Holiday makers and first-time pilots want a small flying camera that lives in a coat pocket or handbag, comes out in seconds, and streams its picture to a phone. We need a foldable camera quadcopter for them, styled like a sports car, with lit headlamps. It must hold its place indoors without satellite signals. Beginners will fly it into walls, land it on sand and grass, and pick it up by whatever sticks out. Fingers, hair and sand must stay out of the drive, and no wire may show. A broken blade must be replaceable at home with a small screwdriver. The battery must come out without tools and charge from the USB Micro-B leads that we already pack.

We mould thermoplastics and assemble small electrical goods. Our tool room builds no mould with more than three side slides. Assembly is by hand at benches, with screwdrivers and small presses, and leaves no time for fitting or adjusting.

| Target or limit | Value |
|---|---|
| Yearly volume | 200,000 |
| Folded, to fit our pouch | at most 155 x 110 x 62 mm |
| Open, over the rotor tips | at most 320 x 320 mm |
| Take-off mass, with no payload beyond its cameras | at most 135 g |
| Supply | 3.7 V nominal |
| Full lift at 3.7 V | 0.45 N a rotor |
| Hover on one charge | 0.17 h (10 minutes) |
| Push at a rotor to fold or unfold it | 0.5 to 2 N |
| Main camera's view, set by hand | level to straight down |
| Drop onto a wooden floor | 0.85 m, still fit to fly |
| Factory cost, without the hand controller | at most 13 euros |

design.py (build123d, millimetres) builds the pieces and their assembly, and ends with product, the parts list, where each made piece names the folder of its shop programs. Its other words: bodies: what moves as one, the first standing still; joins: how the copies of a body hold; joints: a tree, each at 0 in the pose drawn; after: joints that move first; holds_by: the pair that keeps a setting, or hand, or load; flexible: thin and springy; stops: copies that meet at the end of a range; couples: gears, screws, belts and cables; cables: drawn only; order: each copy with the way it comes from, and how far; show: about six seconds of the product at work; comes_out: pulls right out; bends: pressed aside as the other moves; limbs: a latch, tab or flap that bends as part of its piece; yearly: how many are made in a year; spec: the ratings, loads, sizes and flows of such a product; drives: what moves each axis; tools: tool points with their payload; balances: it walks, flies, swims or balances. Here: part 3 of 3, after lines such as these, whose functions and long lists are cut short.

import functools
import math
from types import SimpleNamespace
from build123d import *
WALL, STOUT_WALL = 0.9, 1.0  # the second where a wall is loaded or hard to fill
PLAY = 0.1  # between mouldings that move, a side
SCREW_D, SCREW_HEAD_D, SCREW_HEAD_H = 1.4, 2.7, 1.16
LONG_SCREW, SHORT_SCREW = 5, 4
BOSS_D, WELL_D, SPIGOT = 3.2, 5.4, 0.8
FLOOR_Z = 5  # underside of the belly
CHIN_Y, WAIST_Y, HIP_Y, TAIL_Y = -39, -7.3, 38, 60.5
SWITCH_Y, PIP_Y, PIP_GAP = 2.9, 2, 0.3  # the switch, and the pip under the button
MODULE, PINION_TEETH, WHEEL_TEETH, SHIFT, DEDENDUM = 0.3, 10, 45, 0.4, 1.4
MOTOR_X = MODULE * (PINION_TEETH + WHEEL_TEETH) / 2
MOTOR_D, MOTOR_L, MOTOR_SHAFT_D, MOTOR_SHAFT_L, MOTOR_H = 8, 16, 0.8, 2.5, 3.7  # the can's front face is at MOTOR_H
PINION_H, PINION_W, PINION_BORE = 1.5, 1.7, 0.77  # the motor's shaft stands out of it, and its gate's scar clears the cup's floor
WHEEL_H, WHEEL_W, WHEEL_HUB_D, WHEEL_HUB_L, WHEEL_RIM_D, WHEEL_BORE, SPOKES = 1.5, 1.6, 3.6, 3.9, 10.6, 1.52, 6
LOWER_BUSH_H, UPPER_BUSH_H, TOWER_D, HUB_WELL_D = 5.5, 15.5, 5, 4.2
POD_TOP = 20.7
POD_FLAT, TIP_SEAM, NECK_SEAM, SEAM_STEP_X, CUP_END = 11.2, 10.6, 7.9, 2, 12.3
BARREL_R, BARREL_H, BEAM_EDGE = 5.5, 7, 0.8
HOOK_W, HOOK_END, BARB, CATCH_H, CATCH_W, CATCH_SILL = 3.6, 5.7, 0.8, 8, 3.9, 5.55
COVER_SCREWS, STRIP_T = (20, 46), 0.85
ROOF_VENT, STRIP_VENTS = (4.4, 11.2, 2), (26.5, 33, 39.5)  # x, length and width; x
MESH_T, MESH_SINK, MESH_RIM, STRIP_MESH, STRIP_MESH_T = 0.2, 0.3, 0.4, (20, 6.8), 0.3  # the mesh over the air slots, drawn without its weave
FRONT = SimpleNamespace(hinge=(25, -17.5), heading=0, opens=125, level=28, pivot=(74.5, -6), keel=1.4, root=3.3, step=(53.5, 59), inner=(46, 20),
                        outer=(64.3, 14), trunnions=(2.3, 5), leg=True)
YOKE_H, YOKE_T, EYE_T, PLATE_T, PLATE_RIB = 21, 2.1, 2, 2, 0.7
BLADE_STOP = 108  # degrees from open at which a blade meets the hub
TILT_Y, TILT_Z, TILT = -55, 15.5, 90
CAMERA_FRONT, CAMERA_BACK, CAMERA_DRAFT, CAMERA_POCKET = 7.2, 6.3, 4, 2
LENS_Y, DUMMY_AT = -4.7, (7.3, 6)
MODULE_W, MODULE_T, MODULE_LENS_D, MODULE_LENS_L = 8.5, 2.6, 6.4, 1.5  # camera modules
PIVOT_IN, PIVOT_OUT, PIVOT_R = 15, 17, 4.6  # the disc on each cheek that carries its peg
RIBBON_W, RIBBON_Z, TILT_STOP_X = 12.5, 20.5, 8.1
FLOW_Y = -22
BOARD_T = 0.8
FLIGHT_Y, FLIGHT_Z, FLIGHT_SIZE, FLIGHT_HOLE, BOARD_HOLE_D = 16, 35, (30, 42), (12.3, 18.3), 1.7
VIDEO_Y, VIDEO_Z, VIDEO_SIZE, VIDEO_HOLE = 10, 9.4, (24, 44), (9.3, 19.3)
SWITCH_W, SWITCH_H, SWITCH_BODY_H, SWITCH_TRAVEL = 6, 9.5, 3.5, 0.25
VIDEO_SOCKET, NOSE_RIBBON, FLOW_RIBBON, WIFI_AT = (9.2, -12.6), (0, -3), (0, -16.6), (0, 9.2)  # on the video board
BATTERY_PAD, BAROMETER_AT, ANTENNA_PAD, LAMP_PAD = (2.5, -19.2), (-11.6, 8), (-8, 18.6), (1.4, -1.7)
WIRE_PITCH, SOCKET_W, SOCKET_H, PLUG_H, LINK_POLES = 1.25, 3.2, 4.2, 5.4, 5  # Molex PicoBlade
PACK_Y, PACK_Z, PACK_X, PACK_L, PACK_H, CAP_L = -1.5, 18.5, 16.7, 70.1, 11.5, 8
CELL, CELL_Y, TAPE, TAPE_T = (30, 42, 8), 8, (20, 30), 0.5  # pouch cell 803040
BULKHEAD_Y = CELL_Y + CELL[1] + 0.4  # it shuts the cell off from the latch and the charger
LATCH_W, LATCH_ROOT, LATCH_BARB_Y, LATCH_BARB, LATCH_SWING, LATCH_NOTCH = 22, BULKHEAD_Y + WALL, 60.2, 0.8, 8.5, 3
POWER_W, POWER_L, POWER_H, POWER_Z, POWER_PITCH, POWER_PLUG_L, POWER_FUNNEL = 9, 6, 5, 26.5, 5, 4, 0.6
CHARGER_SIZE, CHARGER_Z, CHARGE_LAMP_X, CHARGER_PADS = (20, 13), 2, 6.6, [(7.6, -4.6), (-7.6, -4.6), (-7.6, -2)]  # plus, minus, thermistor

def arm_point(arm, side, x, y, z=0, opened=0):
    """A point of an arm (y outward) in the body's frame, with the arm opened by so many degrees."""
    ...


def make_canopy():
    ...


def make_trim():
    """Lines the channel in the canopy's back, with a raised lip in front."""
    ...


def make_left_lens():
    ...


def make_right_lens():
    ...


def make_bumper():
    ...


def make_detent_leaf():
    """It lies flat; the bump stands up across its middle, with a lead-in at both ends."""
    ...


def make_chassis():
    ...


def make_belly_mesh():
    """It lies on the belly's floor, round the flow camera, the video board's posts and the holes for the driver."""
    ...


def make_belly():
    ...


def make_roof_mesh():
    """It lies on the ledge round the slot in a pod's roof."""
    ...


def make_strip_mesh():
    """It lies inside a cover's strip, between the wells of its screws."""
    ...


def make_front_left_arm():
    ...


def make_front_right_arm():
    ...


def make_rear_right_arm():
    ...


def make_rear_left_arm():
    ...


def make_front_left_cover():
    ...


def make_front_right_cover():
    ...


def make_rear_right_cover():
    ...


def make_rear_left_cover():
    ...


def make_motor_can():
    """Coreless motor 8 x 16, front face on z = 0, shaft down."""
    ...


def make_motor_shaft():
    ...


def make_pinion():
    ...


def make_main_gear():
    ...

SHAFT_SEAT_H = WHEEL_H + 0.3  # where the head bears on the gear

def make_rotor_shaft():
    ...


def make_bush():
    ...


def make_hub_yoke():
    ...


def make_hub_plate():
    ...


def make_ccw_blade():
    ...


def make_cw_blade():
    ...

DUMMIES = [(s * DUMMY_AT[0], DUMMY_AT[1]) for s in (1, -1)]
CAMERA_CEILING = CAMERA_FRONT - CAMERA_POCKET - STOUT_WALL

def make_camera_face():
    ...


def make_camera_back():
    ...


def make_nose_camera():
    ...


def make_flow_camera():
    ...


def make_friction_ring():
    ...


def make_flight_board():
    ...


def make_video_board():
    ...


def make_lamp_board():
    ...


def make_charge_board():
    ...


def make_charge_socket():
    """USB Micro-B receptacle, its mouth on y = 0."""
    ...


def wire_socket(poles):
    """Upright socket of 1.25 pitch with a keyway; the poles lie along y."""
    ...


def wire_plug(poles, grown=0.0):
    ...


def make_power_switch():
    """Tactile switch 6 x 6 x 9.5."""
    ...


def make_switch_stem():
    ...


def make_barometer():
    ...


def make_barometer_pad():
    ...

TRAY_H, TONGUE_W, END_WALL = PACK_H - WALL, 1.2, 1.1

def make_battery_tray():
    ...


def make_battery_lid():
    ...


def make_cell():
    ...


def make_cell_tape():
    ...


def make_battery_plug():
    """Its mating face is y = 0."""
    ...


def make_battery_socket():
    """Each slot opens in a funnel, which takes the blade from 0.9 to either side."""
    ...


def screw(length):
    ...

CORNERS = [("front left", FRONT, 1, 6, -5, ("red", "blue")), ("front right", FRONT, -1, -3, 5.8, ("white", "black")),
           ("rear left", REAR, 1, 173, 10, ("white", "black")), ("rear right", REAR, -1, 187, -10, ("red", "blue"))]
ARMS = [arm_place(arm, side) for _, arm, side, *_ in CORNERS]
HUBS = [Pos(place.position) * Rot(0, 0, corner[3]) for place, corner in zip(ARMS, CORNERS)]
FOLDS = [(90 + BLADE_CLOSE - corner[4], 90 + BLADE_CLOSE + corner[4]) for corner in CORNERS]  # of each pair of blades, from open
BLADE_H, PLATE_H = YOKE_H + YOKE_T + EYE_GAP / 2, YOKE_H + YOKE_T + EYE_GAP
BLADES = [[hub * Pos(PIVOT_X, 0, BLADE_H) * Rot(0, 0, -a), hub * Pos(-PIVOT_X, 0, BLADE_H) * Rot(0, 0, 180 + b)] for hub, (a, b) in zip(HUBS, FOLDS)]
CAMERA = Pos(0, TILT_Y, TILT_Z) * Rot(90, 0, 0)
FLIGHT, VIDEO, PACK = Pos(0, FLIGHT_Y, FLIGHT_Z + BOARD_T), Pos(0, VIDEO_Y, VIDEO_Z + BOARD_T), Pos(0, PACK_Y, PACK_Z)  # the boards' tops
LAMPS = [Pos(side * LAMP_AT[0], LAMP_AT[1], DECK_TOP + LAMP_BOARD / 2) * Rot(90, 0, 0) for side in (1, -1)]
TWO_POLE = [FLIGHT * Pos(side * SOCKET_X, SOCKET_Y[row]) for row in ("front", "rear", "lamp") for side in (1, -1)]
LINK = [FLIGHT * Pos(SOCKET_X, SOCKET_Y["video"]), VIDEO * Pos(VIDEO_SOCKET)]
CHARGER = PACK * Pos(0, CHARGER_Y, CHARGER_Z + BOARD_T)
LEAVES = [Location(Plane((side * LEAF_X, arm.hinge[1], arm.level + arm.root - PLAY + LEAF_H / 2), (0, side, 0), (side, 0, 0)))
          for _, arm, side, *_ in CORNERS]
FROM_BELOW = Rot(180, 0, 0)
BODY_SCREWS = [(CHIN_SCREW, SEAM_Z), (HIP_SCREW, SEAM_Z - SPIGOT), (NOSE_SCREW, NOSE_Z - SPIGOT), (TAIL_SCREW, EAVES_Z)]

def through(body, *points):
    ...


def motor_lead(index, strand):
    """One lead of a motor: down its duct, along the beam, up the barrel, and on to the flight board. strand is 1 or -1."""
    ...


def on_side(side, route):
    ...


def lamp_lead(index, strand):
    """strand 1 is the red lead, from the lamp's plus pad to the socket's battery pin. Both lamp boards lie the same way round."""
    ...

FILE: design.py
def power_lead(x, colour):
    """One pole, in 22 AWG, from the cell to the battery's socket."""
    return {"d": 1.4, "finish": f"{colour} rubber",
            "through": through("battery", ((x, PACK_Y + CELL_Y, POWER_Z), AHEAD), ((x, PACK_Y + POWER_L, POWER_Z), AHEAD))}


def charge_lead(pad, drop, colour):
    """From the charge board through the bulkhead's notch, and along the cell's upper edge to its protection board."""
    side, z = math.copysign(1, pad[0]), PACK_Z + TRAY_H - 1.4 - drop
    x, start = 14.75 + drop * 0.6, (CHARGER * Pos(pad)).position
    route = [((abs(pad[0]) + 2, start.Y - 1.5, z - 1), (0.8, -0.8, 0.6)), ((x, PACK_Y + BULKHEAD_Y + 1, z), (0, -1, 0)),
             ((x, PACK_Y + CELL_Y + 4, z), (0, -1, 0)), ((x - 0.9, PACK_Y + CELL_Y + 1.5, z - 0.4), (-0.6, -1, -0.3))]
    return {"d": 0.6, "finish": f"{colour} plastic", "through": through("battery", (start, ABOVE), *on_side(side, route))}


def copies(piece, *numbers):
    return [f"{piece}-{n}" for n in numbers]


def corner_names(index):
    """The copies at one corner."""
    n, name = index + 1, CORNERS[index][0]
    first = 1 if index < 2 else 3
    return SimpleNamespace(name=name, arm=f"{name.capitalize()} arm-1", cover=f"{name.capitalize()} cover-1", can=f"Motor can-{n}",
                           spindle=f"Motor shaft-{n}", pinion=f"Pinion-{n}", gear=f"Main gear-{n}",
                           shaft=f"Rotor shaft-{n}", yoke=f"Hub yoke-{n}", plate=f"Hub plate-{n}", bushes=copies("Bush", 2 * n - 1, 2 * n),
                           cover_screws=copies("Screw", 2 * n - 1, 2 * n),
                           hub_screw=f"Short screw-{n}",
                           blades=copies("CW blade" if index in (0, 3) else "CCW blade", first, first + 1),
                           roof_mesh=f"Roof mesh-{n}", strip_mesh=f"Strip mesh-{n}",
                           leaf=f"Detent leaf-{n}", holder="Chassis-1" if index < 2 else "Belly-1")


def put(what, way, travel=30):
    return {"put": what if isinstance(what, list) else [what], "from": way, "travel": travel}


def group(name, first, *steps):
    return {"group": name, "steps": [{"put": first if isinstance(first, list) else [first]}, *steps]}


if __name__ == "__main__":
    canopy, trim, bumper, chassis, belly = make_canopy(), make_trim(), make_bumper(), make_chassis(), make_belly()
    can, spindle, pinion, gear, shaft, bush = make_motor_can(), make_motor_shaft(), make_pinion(), make_main_gear(), make_rotor_shaft(), make_bush()
    yoke, plate, cw_blade, ccw_blade = make_hub_yoke(), make_hub_plate(), make_cw_blade(), make_ccw_blade()
    long_screw, short_screw, ring, lamp_board = screw(LONG_SCREW), screw(SHORT_SCREW), make_friction_ring(), make_lamp_board()
    lead_socket, lead_plug, link_socket, link_plug = wire_socket(2), wire_plug(2), wire_socket(LINK_POLES), wire_plug(LINK_POLES)
    leaf, roof_mesh, strip_mesh = make_detent_leaf(), make_roof_mesh(), make_strip_mesh()
    assembly = Compound(children=[
        Location() * chassis,  # Chassis-1
        Location() * belly,  # Belly-1
        Location() * canopy,  # Canopy-1
        Location() * trim,  # Rear trim-1
        Location() * bumper,  # Bumper-1
        Location() * make_left_lens(),  # Left lens-1
        Location() * make_right_lens(),  # Right lens-1
        ARMS[0] * make_front_left_arm(),  # Front left arm-1
        ARMS[1] * make_front_right_arm(),  # Front right arm-1
        ARMS[2] * make_rear_left_arm(),  # Rear left arm-1
        ARMS[3] * make_rear_right_arm(),  # Rear right arm-1
        ARMS[0] * make_front_left_cover(),  # Front left cover-1
        ARMS[1] * make_front_right_cover(),  # Front right cover-1
        ARMS[2] * make_rear_left_cover(),  # Rear left cover-1
        ARMS[3] * make_rear_right_cover(),  # Rear right cover-1
        *[place * leaf for place in LEAVES],  # Detent leaf
        *[place * Pos(ROOF_VENT[0], 0, POD_TOP - MESH_SINK) * roof_mesh for place in ARMS],  # Roof mesh
        *[place * Pos(STRIP_VENTS[1], 0, corner[1].keel + STRIP_T) * strip_mesh for place, corner in zip(ARMS, CORNERS)],  # Strip mesh
        Pos(0, 0, FLOOR_Z + WALL) * make_belly_mesh(),  # Belly mesh-1
        *[place * Pos(MOTOR_X, 0, MOTOR_H) * can for place in ARMS],  # Motor can
        *[place * Pos(MOTOR_X, 0, MOTOR_H) * spindle for place in ARMS],  # Motor shaft
        *[place * Pos(MOTOR_X, 0, PINION_H) * Rot(0, 0, 180) * pinion for place in ARMS],  # Pinion
        *[place * Pos(0, 0, WHEEL_H) * Rot(0, 0, 180 / WHEEL_TEETH) * gear for place in ARMS],  # Main gear
        *[place * Pos(0, 0, SHAFT_SEAT_H) * shaft for place in ARMS],  # Rotor shaft
        *[place * Pos(0, 0, h) * bush for place in ARMS for h in (LOWER_BUSH_H, UPPER_BUSH_H)],  # Bush
        *[hub * Pos(0, 0, YOKE_H) * yoke for hub in HUBS],  # Hub yoke
        *[hub * Pos(0, 0, PLATE_H) * plate for hub in HUBS],  # Hub plate
        *[place * cw_blade for place in BLADES[0] + BLADES[3]],  # CW blade
        *[place * ccw_blade for place in BLADES[1] + BLADES[2]],  # CCW blade
        CAMERA * make_camera_face(),  # Camera face-1
        CAMERA * make_camera_back(),  # Camera back-1
        CAMERA * Pos(0, LENS_Y, CAMERA_CEILING) * make_nose_camera(),  # Nose camera-1
        *[Pos(side * (PIVOT_IN - 0.9), TILT_Y, TILT_Z) * Rot(0, 90, 0) * ring for side in (1, -1)],  # Friction ring
        Pos(0, FLOW_Y, FLOOR_Z + WALL) * FROM_BELOW * make_flow_camera(),  # Flow camera-1
        Pos(0, FLIGHT_Y, FLIGHT_Z) * make_flight_board(),  # Flight board-1
        Pos(0, VIDEO_Y, VIDEO_Z) * make_video_board(),  # Video board-1
        *[place * lamp_board for place in LAMPS],  # Lamp board
        Pos(0, SWITCH_Y, FLIGHT_Z + BOARD_T) * make_power_switch(),  # Power switch-1
        Pos(0, SWITCH_Y, FLIGHT_Z + BOARD_T) * make_switch_stem(),  # Switch stem-1
        FLIGHT * Pos(BAROMETER_AT) * make_barometer(),  # Barometer-1
        FLIGHT * Pos(*BAROMETER_AT, 1) * make_barometer_pad(),  # Barometer pad-1
        *[place * lead_socket for place in TWO_POLE],  # Lead socket
        *[place * lead_plug for place in TWO_POLE],  # Lead plug
        *[place * link_socket for place in LINK],  # Link socket
        *[place * link_plug for place in LINK],  # Link plug
        Pos(0, PACK_Y, POWER_Z) * make_battery_plug(),  # Battery plug-1
        PACK * make_battery_tray(),  # Battery tray-1
        PACK * Pos(0, 0, TRAY_H) * make_battery_lid(),  # Battery lid-1
        PACK * Pos(0, CELL_Y + CELL[1] / 2, WALL) * make_cell_tape(),  # Cell tape-1
        PACK * Pos(0, CELL_Y, WALL + TAPE_T) * make_cell(),  # Cell-1
        Pos(0, PACK_Y, POWER_Z) * make_battery_socket(),  # Battery socket-1
        CHARGER * Pos(0, 0, -BOARD_T) * make_charge_board(),  # Charge board-1
        CHARGER * Pos(0, CHARGER_SIZE[1] / 2) * make_charge_socket(),  # Charge socket-1
        *[place * Pos(x, 0, corner[1].keel + 2.3 - WALL) * FROM_BELOW * long_screw for place, corner in zip(ARMS, CORNERS) for x in COVER_SCREWS],  # Screw
        *[Pos(side * x, y, level - WALL) * FROM_BELOW * long_screw for (x, y), level in BODY_SCREWS for side in (1, -1)],  # Screw
        *[CAMERA * Pos(*at, -SPIGOT - WALL) * FROM_BELOW * long_screw for at in DUMMIES],  # Screw
        *[hub * Pos(0, 0, PLATE_H + PLATE_T - SCREW_HEAD_H) * short_screw for hub in HUBS],  # Short screw

        *[FLIGHT * Pos(u * FLIGHT_HOLE[0], u * FLIGHT_HOLE[1]) * short_screw for u in (1, -1)],  # Short screw
        *[VIDEO * Pos(u * VIDEO_HOLE[0], u * VIDEO_HOLE[1]) * short_screw for u in (1, -1)],  # Short screw
    ])

# ---------------------------------------------------------------- product
ABOVE, BELOW, AHEAD, BEHIND = [0, 0, 1], [0, 0, -1], [0, -1, 0], [0, 1, 0]
BLACK = "#2b2b2d plastic"
MOTOR = "coreless motor 8 x 16, knurled shaft 0.8, 3.7 V, 52500 rpm, 2 A peak, 6.6 A stalled"
SWITCH = "tactile switch 6 x 6 x 9.5, surface mount, 1.6 N"
GEAR_RATIO = WHEEL_TEETH / PINION_TEETH
AT = [corner_names(index) for index in range(4)]
OPEN = {f"{c.name} fold": corner[1].opens for c, corner in zip(AT, CORNERS)}
SPREAD = {f"{c.name} blade {'ab'[k]}": fold[k] for c, fold in zip(AT, FOLDS) for k in (0, 1)}
FRONT_OPEN = {name: angle for name, angle in OPEN.items() if "front" in name}
made = lambda name, material, finish: {name: {"folder": name.lower().replace(" ", "_"), "material": material, "finish": finish}}

bodies, joints, stops, couples, drives, joins, arm_groups, blade_steps = {"frame": []}, [], [], [], [], [], [], []
for index, (c, (_, arm, side, *_)) in enumerate(zip(AT, CORNERS)):
    hinge, foot = (side * arm.hinge[0], arm.hinge[1]), arm.level + arm.root - PLAY
    spin = BELOW if index in (0, 3) else ABOVE
    bodies.update({f"{c.name} arm": [c.arm, c.cover, c.can, *c.bushes, *c.cover_screws, c.roof_mesh, c.strip_mesh], f"{c.name} motor": [c.spindle, c.pinion],
                   f"{c.name} rotor": [c.shaft, c.gear, c.yoke, c.plate, c.hub_screw],
                   f"{c.name} blade a": c.blades[:1], f"{c.name} blade b": c.blades[1:]})
    joints += [{"name": f"{c.name} fold", "type": "hinge", "on": "frame", "moves": f"{c.name} arm", "at": [*hinge, foot + BARREL_H / 2], "axis": spin,
                "range": [0, arm.opens],
                "holds_by": [c.leaf, c.arm], **({} if arm is FRONT else {"after": FRONT_OPEN})},
               {"name": f"{c.name} rotor", "type": "hinge", "on": f"{c.name} arm", "moves": f"{c.name} rotor",
                "at": list((ARMS[index] * Pos(0, 0, POD_TOP)).position), "axis": spin, "after": {**OPEN, **SPREAD}},
               {"name": f"{c.name} motor", "type": "hinge", "on": f"{c.name} arm", "moves": f"{c.name} motor",
                "at": list((ARMS[index] * Pos(MOTOR_X, 0, MOTOR_H)).position), "axis": spin}]
    for k, axis in enumerate((ABOVE, BELOW)):
        blade = f"{c.name} blade {'ab'[k]}"
        joints.append({"name": blade, "type": "hinge", "on": f"{c.name} rotor", "moves": blade, "at": list(BLADES[index][k].position), "axis": axis,
                       "range": [0, FOLDS[index][k] + BLADE_STOP], "after": OPEN})
        stops.append({"joint": blade, "at": FOLDS[index][k] + BLADE_STOP, "between": [c.blades[k], c.yoke]})
    stops += [{"joint": f"{c.name} fold", "at": angle, "between": [c.arm, c.holder]} for angle in (0, arm.opens)]
    couples.append({"follows": f"{c.name} motor", "drive": f"{c.name} rotor", "ratio": -GEAR_RATIO, "between": [c.pinion, c.gear]})
    # 0.8 mN m at 1.42 A and 1.19 mN m at 2 A, through the gears at 90 %. A rotor lifts 30 g at 6,300 rpm on 1.31 A, and 46 g at 7,830 rpm on 1.93 A.
    drives.append({"joint": f"{c.name} rotor", "by": [c.can, c.spindle], "rated": round(0.0008 * GEAR_RATIO * 0.9, 4),
                   "peak": round(0.00119 * GEAR_RATIO * 0.9, 4), "speed": 47000})
    # The yoke is pressed on before the cover is fitted: an anvil backs the shaft's head, and a feeler of 0.2 between the gear's hub and
    # the lower bush sets the end float.
    joins += [[c.can, c.arm, "press"], [c.pinion, c.spindle, "press"], [c.gear, c.shaft, "press"], [c.yoke, c.shaft, "press"],
              *[[b, c.arm, "press"] for b in c.bushes], [c.roof_mesh, c.arm, "glue"], [c.strip_mesh, c.cover, "weld"]]
    # The cover is hung on the pod's hook, swung up onto its pegs, and screwed.
    hook = arm_point(arm, side, -POD_FLAT - BARB / 2, 0, CATCH_H)
    along = arm_point(arm, side, 1, 0) - arm_point(arm, side, 0, 0)
    hang_cover = {"put": [f"@{c.name} cover"], "turn": {"at": list(hook), "axis": list(Vector(ABOVE).cross(along)), "angle": 6},
                  "path": [list(along * -BARB), [0, 0, -12]]}
    blade_steps.append([*[put(b, ABOVE, 8) for b in (c.blades[::-1] if index in (0, 3) else c.blades)], put(c.plate, ABOVE, 10),
                        put(c.hub_screw, ABOVE, 10)])
    arm_groups.append([group(f"{c.name} motor", [c.can, c.spindle], put(c.pinion, BELOW, 6)), group(f"{c.name} shaft", c.shaft, put(c.gear, ABOVE)),
                       group(f"{c.name} cover", c.cover, put(c.strip_mesh, ABOVE, 8)),
                       group(f"{c.name} arm", c.arm, put(c.bushes[0], BELOW, 10), put(c.bushes[1], ABOVE, 10), put(c.roof_mesh, ABOVE, 8),
                             put(f"@{c.name} motor", BELOW),
                             put(f"@{c.name} shaft", BELOW), put(c.yoke, ABOVE, 12), hang_cover, put(c.cover_screws, BELOW, 10))])

product = {
    "name": "Foldable camera quadcopter",
    "yearly": 200000,
    "balances": True,
    "pieces": {
        **made("Canopy", "ABS", "#f26a1b plastic"), **made("Rear trim", "ABS", "black plastic"), **made("Bumper", "ABS", "black plastic"),
        **made("Left lens", "PC", "#15151a smoked clear"), **made("Right lens", "PC", "#15151a smoked clear"),
        **{name: entry for piece in ("Chassis", "Belly", "Camera face", "Camera back", "Battery tray", "Battery lid",
                                     *[c.arm[:-2] for c in AT]) for name, entry in made(piece, "ABS", BLACK).items()},
        **{name: entry for c in AT for name, entry in made(c.cover[:-2], "PP", BLACK).items()},  # they are the landing gear: light and tough
        **made("CW blade", "PP", "#47474a plastic"), **made("CCW blade", "PP", "#47474a plastic"), **made("Hub yoke", "PA6", BLACK),
        **made("Hub plate", "PA6", BLACK),
        **made("Main gear", "acetal (POM)", "white plastic"), **made("Pinion", "PA6", "white plastic"),
        **made("Rotor shaft", "stainless steel 304", "steel"),
        **made("Flight board", "FR4", "blue plastic"), **made("Video board", "FR4", "green plastic"), **made("Lamp board", "FR4", "black plastic"),
        **made("Charge board", "FR4", "green plastic"), **made("Barometer pad", "foam", "black foam"),
        "Detent leaf": {**made("Detent leaf", "acetal (POM)", BLACK)["Detent leaf"], "flexible": True},
        "Motor can": {"bought": MOTOR, "material": "steel, nickel plated", "finish": "nickel", "grams": 3.5},
        "Motor shaft": {"bought": MOTOR, "material": "stainless steel", "finish": "steel", "grams": 0.06},
        "Bush": {"bought": "sintered bronze bush 1.5 x 3 x 2, soaked in a synthetic oil for plastics", "material": "sintered bronze", "finish": "bronze", "grams": 0.07},
        "Nose camera": {"bought": "camera module OV2640, 8.5 x 8.5, 2 megapixel, 3.3 V, 2.8 V and 1.2 V, with 24-way ribbon in a flat black sleeve 13 x 0.5",
                        "material": "plastic and glass", "finish": "black plastic", "grams": 0.5},
        "Flow camera": {"bought": "optical flow camera module 8.5 x 8.5, 3.3 V, with 8-way ribbon", "material": "plastic and glass",
                        "finish": "black plastic", "grams": 0.4},
        "Friction ring": {"bought": "ORING 4x1"},
        "Power switch": {"bought": SWITCH, "material": "pa6", "finish": "black plastic", "grams": 0.25},
        "Switch stem": {"bought": SWITCH, "material": "pom", "finish": "grey plastic", "grams": 0.09},
        "Barometer": {"bought": "pressure sensor BMP280, 3.3 V", "material": "steel lid on laminate", "finish": "steel", "grams": 0.01},
        "Lead socket": {"bought": "board socket PicoBlade 53047-0210, 1.25 pitch, 2 poles, keyed, 2 A with 28 AWG", "material": "PA6",
                        "finish": "white plastic", "grams": 0.06},
        "Lead plug": {"bought": "crimp plug PicoBlade 51021-0200, 1.25 pitch, 2 poles, keyed, 2 A with 28 AWG", "material": "PA6",
                      "finish": "white plastic", "grams": 0.04},
        "Link socket": {"bought": "board socket, 1.25 pitch, 5 poles, keyed", "material": "PA6", "finish": "white plastic", "grams": 0.12},
        "Link plug": {"bought": "crimp plug, 1.25 pitch, 5 poles, keyed", "material": "PA6", "finish": "white plastic", "grams": 0.08},
        "Battery plug": {"bought": "battery blade plug for a board, right-angled, 2 poles, 10 A", "material": "PA6 and plated brass",
                         "finish": "black plastic", "grams": 0.6},
        "Charge socket": {"bought": "USB Micro-B receptacle, surface mount, 5 V", "material": "stainless steel and plastic", "finish": "steel",
                          "grams": 0.2},
        "Battery socket": {"bought": "battery blade socket with lead-in, 2 poles, 10 A", "material": "PA6 and plated brass", "finish": "black plastic",
                           "grams": 0.5},
        "Cell": {"bought": "lithium polymer pouch cell 803040, 3.7 V, 0.8 Ah, 25 C, with 12 A protection board, fuse and thermistor",
                 "material": "cell in aluminium foil", "finish": "aluminium", "grams": 19.3},
        "Cell tape": {"bought": "double-sided foam tape pad 20 x 30 x 0.5", "material": "foam", "finish": "white foam", "grams": 0.1},
        **{name: {"bought": f"woven polyamide mesh, threads 0.1, openings 0.2, cut to {size}, with self-adhesive rim", "material": "PA6",
                  "finish": "black plastic", "grams": grams}
           for name, size, grams in (("Roof mesh", "11.9 x 2.7", 0.01), ("Belly mesh", "95.6 x 30.6", 0.2))},
        "Strip mesh": {"bought": "woven polypropylene mesh, threads 0.15, openings 0.2, cut to 20 x 6.8", "material": "PP",
                       "finish": "black plastic", "grams": 0.01},
        "Screw": {"bought": f"TAPPING {SCREW_D}x{LONG_SCREW}"},
        "Short screw": {"bought": f"TAPPING {SCREW_D}x{SHORT_SCREW}"},
    },
    "bodies": {**bodies, "camera": ["Camera face-1", "Camera back-1", "Nose camera-1", *copies("Screw", 17, 18)], "switch stem": ["Switch stem-1"],
               "battery": ["Battery tray-1", "Battery lid-1", "Cell-1", "Cell tape-1", "Battery socket-1", "Charge board-1", "Charge socket-1"]},
    "joins": [*joins, ["Rear trim-1", "Canopy-1", "glue"],
              *[[part, "Chassis-1", "glue"] for part in ("Bumper-1", "Left lens-1", "Right lens-1", *copies("Lamp board", 1, 2))],
              ["Nose camera-1", "Camera face-1", "glue"], ["Flow camera-1", "Belly-1", "glue"], ["Belly mesh-1", "Belly-1", "glue"],
              *[[part, "Flight board-1", "solder"]
                for part in ["Power switch-1", "Barometer-1", "Battery plug-1", "Link socket-1", *copies("Lead socket", *range(1, 7))]],
              ["Link socket-2", "Video board-1", "solder"], ["Charge socket-1", "Charge board-1", "solder"],
              *[[f"{kind} plug-{n}", f"{kind} socket-{n}", "press"] for kind, count in (("Lead", 6), ("Link", 2)) for n in range(1, count + 1)],
              ["Barometer pad-1", "Barometer-1", "glue"],  # at one end of its lid, clear of the vent
              ["Charge board-1", "Battery tray-1", "glue"], ["Cell tape-1", "Battery tray-1", "glue"], ["Cell-1", "Cell tape-1", "glue"],
              ["Battery socket-1", "Battery tray-1", "glue"], ["Battery lid-1", "Battery tray-1", "snap"]],
    "joints": [*joints,
               {"name": "camera tilt", "type": "hinge", "on": "frame", "moves": "camera", "at": [0, TILT_Y, TILT_Z], "axis": [1, 0, 0],
                "range": [0, TILT], "holds_by": ["Friction ring-1", "Camera face-1"]},
               {"name": "battery slide", "type": "slide", "on": "frame", "moves": "battery", "at": [0, PACK_Y, POWER_Z], "axis": BEHIND,
                "range": [0, PACK_L], "comes_out": True,
                "after": {"battery latch": LATCH_SWING}, "holds_by": ["Battery lid-1", "Chassis-1"]},
               {"name": "switch", "type": "slide", "on": "frame", "moves": "switch stem", "at": [0, SWITCH_Y, FLIGHT_Z + BOARD_T + SWITCH_H],
                "axis": BELOW, "range": [0, SWITCH_TRAVEL]}],
    "limbs": [{"name": "battery latch", "of": "Battery lid-1", "box": [[-LATCH_W / 2 - 0.3, LATCH_ROOT, -0.5], [LATCH_W / 2 + 0.3, PACK_L + 1, 3]],
               "at": [0, PACK_Y + LATCH_ROOT, PACK_Z + TRAY_H + WALL / 2], "axis": [-1, 0, 0], "range": [0, LATCH_SWING]}],
    "bends": [[c.leaf, c.arm] for c in AT],
    "stops": [*stops, {"joint": "camera tilt", "at": 0, "between": ["Camera back-1", "Chassis-1"]},
              {"joint": "camera tilt", "at": TILT, "between": ["Camera back-1", "Chassis-1"]},
              {"joint": "battery slide", "at": 0, "between": ["Battery tray-1", "Chassis-1"]}],
    "couples": couples,
    "drives": drives,
    "tools": [{"on": "Camera face-1", "at": [0, TILT_Y - CAMERA_FRONT, TILT_Z + LENS_Y], "payload_kg": 0}],
    # Rails: VBAT, 3.7 V, 4.3 A in hover and 8.5 A peak, from the cell through its fuse, its protection board and the blade connector to the flight board.
    #   3.0 V on the flight board, 60 mA, from its linear regulator: processor, inertial sensor, barometer, radio, which all work down to 2.4 V.
    #   3.3 V on the video board, 430 mA, from a step-up converter and a regulator, which hold it down to 2.5 V at the cell: Wi-Fi module, flow camera,
    #     and regulators of 2.8 V and 1.2 V for the nose camera.
    #   5 V, 0.3 A, from the pack's USB socket to its charger, which has three leads to the cell: plus, minus and thermistor.
    # Motors: each has a low-side MOSFET (over 10 A, for a gate of 3 V), a shunt and a freewheel diode on the flight board, and two leads of 28 AWG through its arm
    #   and hinge barrel to a keyed plug, which passes the barrel's bore; 1.42 A rated. A blocked one would draw 6.6 A: the processor reads each
    #   shunt, holds the current to the 2 A peak by the pulse width, and cuts all four after 0.3 s of stall.
    # Lamps: one MOSFET switches both, 12 mA each, by two leads each. Video board: VBAT, ground, a serial pair and an enable in the link cable.
    # Cameras: a ribbon each to the video board; the flow camera's ends at the front socket, and the nose camera's passes over it.
    # The battery's plug is a part on the flight board. The power button is an input of the processor, which shuts the video board's
    #   converter down and sleeps when off.
    # There are no brakes, encoders or stop button: firmware cuts the motors, and pulling the battery cuts everything.
    "cables": [
        *[motor_lead(index, strand) for index in range(4) for strand in (1, -1)],
        *[lamp_lead(index, strand) for index in range(2) for strand in (1, -1)],
        power_lead(POWER_PITCH / 2, "red"), power_lead(-POWER_PITCH / 2, "black"),
        *[charge_lead(*lead) for lead in zip(CHARGER_PADS, (0, 0.7, 0), ("red", "black", "white"))],
        {"d": 1.4, "finish": "grey plastic",
         "through": through("frame", (LINK[1].position + Vector(0, 0, PLUG_H), ABOVE), ((8.9, -7, 21.5), (0, -1, 0.8)), ((8.6, -12, 28.5), ABOVE),
                            ((8.6, -12, 34), ABOVE), ((5, -3, 46.5), (0, 1, 0.2)), ((9.5, 16, 47), (0.4, 1, 0)),
                            (LINK[0].position + Vector(0, 0, PLUG_H), BELOW))},
        {"d": 0.5, "finish": "black plastic",  # the nose camera's ribbon in its sleeve
         "through": through("camera", *[((0, TILT_Y + y, TILT_Z + LENS_Y), BEHIND) for y in (MODULE_T - CAMERA_CEILING, CAMERA_BACK)])
         + through("frame", ((0, CHIN_Y - 1, RIBBON_Z), BEHIND), ((0, -30, RIBBON_Z - 1), (0, 1, -0.3)),
                   ((0, VIDEO_Y + FLOW_RIBBON[1] + 1, VIDEO_Z + BOARD_T + 3.4), (0, 1, -0.3)),
                   ((0, VIDEO_Y + NOSE_RIBBON[1] - 4.4, VIDEO_Z + BOARD_T + 0.8), BEHIND))},
        {"d": 0.3, "finish": "amber plastic",
         "through": through("frame", ((0, FLOW_Y + MODULE_W / 2, FLOOR_Z + WALL + MODULE_T - 0.3), BEHIND),
                            ((0, VIDEO_Y + FLOW_RIBBON[1] - 6, VIDEO_Z + BOARD_T + 0.8), BEHIND),
                            ((0, VIDEO_Y + FLOW_RIBBON[1] - 4.4, VIDEO_Z + BOARD_T + 0.8), BEHIND))},
        {"d": 0.8, "finish": "black plastic",  # the receiver's aerial, taped at its free end
         "through": through("frame", ((FLIGHT * Pos(ANTENNA_PAD)).position, ABOVE), ((-6.5, 39.4, 40.5), (0.3, 1, 0)), ((-3, 58, 36), BEHIND))},
        {"d": 0.8, "finish": "grey plastic",  # the Wi-Fi aerial: a coaxial lead whose bared end lies across the chin, taped
         "through": through("frame", ((-5, VIDEO_Y + WIFI_AT[1] + 5.5, VIDEO_Z + BOARD_T + 2.1), (-1, -1, 0.4)), ((-10, 10, 14.2), AHEAD),
                            ((-10, -22, 10.5), (0, -1, -0.2)), ((-6, -29.5, FLOOR_Z + 2), (1, 0, 0)), ((15, -29, FLOOR_Z + 2), (1, 0, 0)))},
    ],
    "order": [
        {"put": ["Belly-1"]}, put("Friction ring-1", [-1, 0, 0], 6), put("Friction ring-2", [1, 0, 0], 6),
        group("camera face", "Camera face-1", put("Nose camera-1", BEHIND, 12)), put("@camera face", AHEAD, 20),
        {"put": ["Camera back-1"], "path": [[0, 5, 0], [0, 0, 30]]}, put(copies("Screw", 17, 18), BEHIND, 12),
        put("Belly mesh-1", ABOVE, 15), put("Flow camera-1", ABOVE, 15), group("video board", "Video board-1", put("Link socket-2", ABOVE, 8), put("Link plug-2", ABOVE, 8)),
        put("@video board", ABOVE, 15), put(copies("Short screw", 7, 8), ABOVE, 15),
        *[step for index in (2, 3)
          for step in (put(AT[index].leaf, ABOVE, 15), *arm_groups[index], put(f"@{AT[index].name} arm", ABOVE), *blade_steps[index])],
        group("chassis", "Chassis-1", put("Bumper-1", BELOW, 10)), put("@chassis", ABOVE),
        put(copies("Screw", 9, 10, 11, 12), BELOW, 20),
        *[step for index in (0, 1) for step in (put(AT[index].leaf, ABOVE, 15), *arm_groups[index], put(f"@{AT[index].name} arm", ABOVE, 45))],
        group("flight board", "Flight board-1", put(["Power switch-1", "Switch stem-1"], ABOVE, 12),
              put(["Barometer-1", "Link socket-1", *copies("Lead socket", *range(1, 7))], ABOVE, 8), put("Barometer pad-1", ABOVE, 8),
              put("Battery plug-1", BELOW, 8)),
        put("@flight board", ABOVE, 15), put(copies("Short screw", 5, 6), ABOVE, 15),
        put(["Link plug-1", *copies("Lead plug", *range(1, 7))], ABOVE, 10),
        put(copies("Lamp board", 1, 2), ABOVE, 12), put(["Left lens-1", "Right lens-1"], ABOVE, 12),
        group("canopy", "Canopy-1", put("Rear trim-1", ABOVE, 8)), put("@canopy", ABOVE), put(copies("Screw", 13, 14, 15, 16), BELOW, 45),
        *blade_steps[0], *blade_steps[1],
        group("charger", "Charge board-1", put("Charge socket-1", ABOVE, 6)),
        group("battery", "Battery tray-1", put("Cell tape-1", ABOVE, 12), put("Cell-1", ABOVE, 15), put("Battery socket-1", ABOVE, 10),
              put("@charger", ABOVE, 12), put("Battery lid-1", ABOVE, 12)),
        put("@battery", BEHIND, PACK_L + 5),
    ],
    "show": [{"move": FRONT_OPEN, "seconds": 1}, {"move": {name: angle for name, angle in OPEN.items() if "rear" in name}, "seconds": 1},
             {"move": {**SPREAD, "camera tilt": 30}, "seconds": 1},
             {"light": True, "move": {f"{c.name} rotor": 1440 for c in AT}, "seconds": 3, "steady": True}],
    "spec": {"grams": 106, "volts": 3.7, "run_hours": 0.17, "size": [None, 135, 55],
             "loads": [{"on": c.yoke, "newtons": 0.45, "way": ABOVE} for c in AT[::2]]},  # full thrust, on one front and one rear arm
}
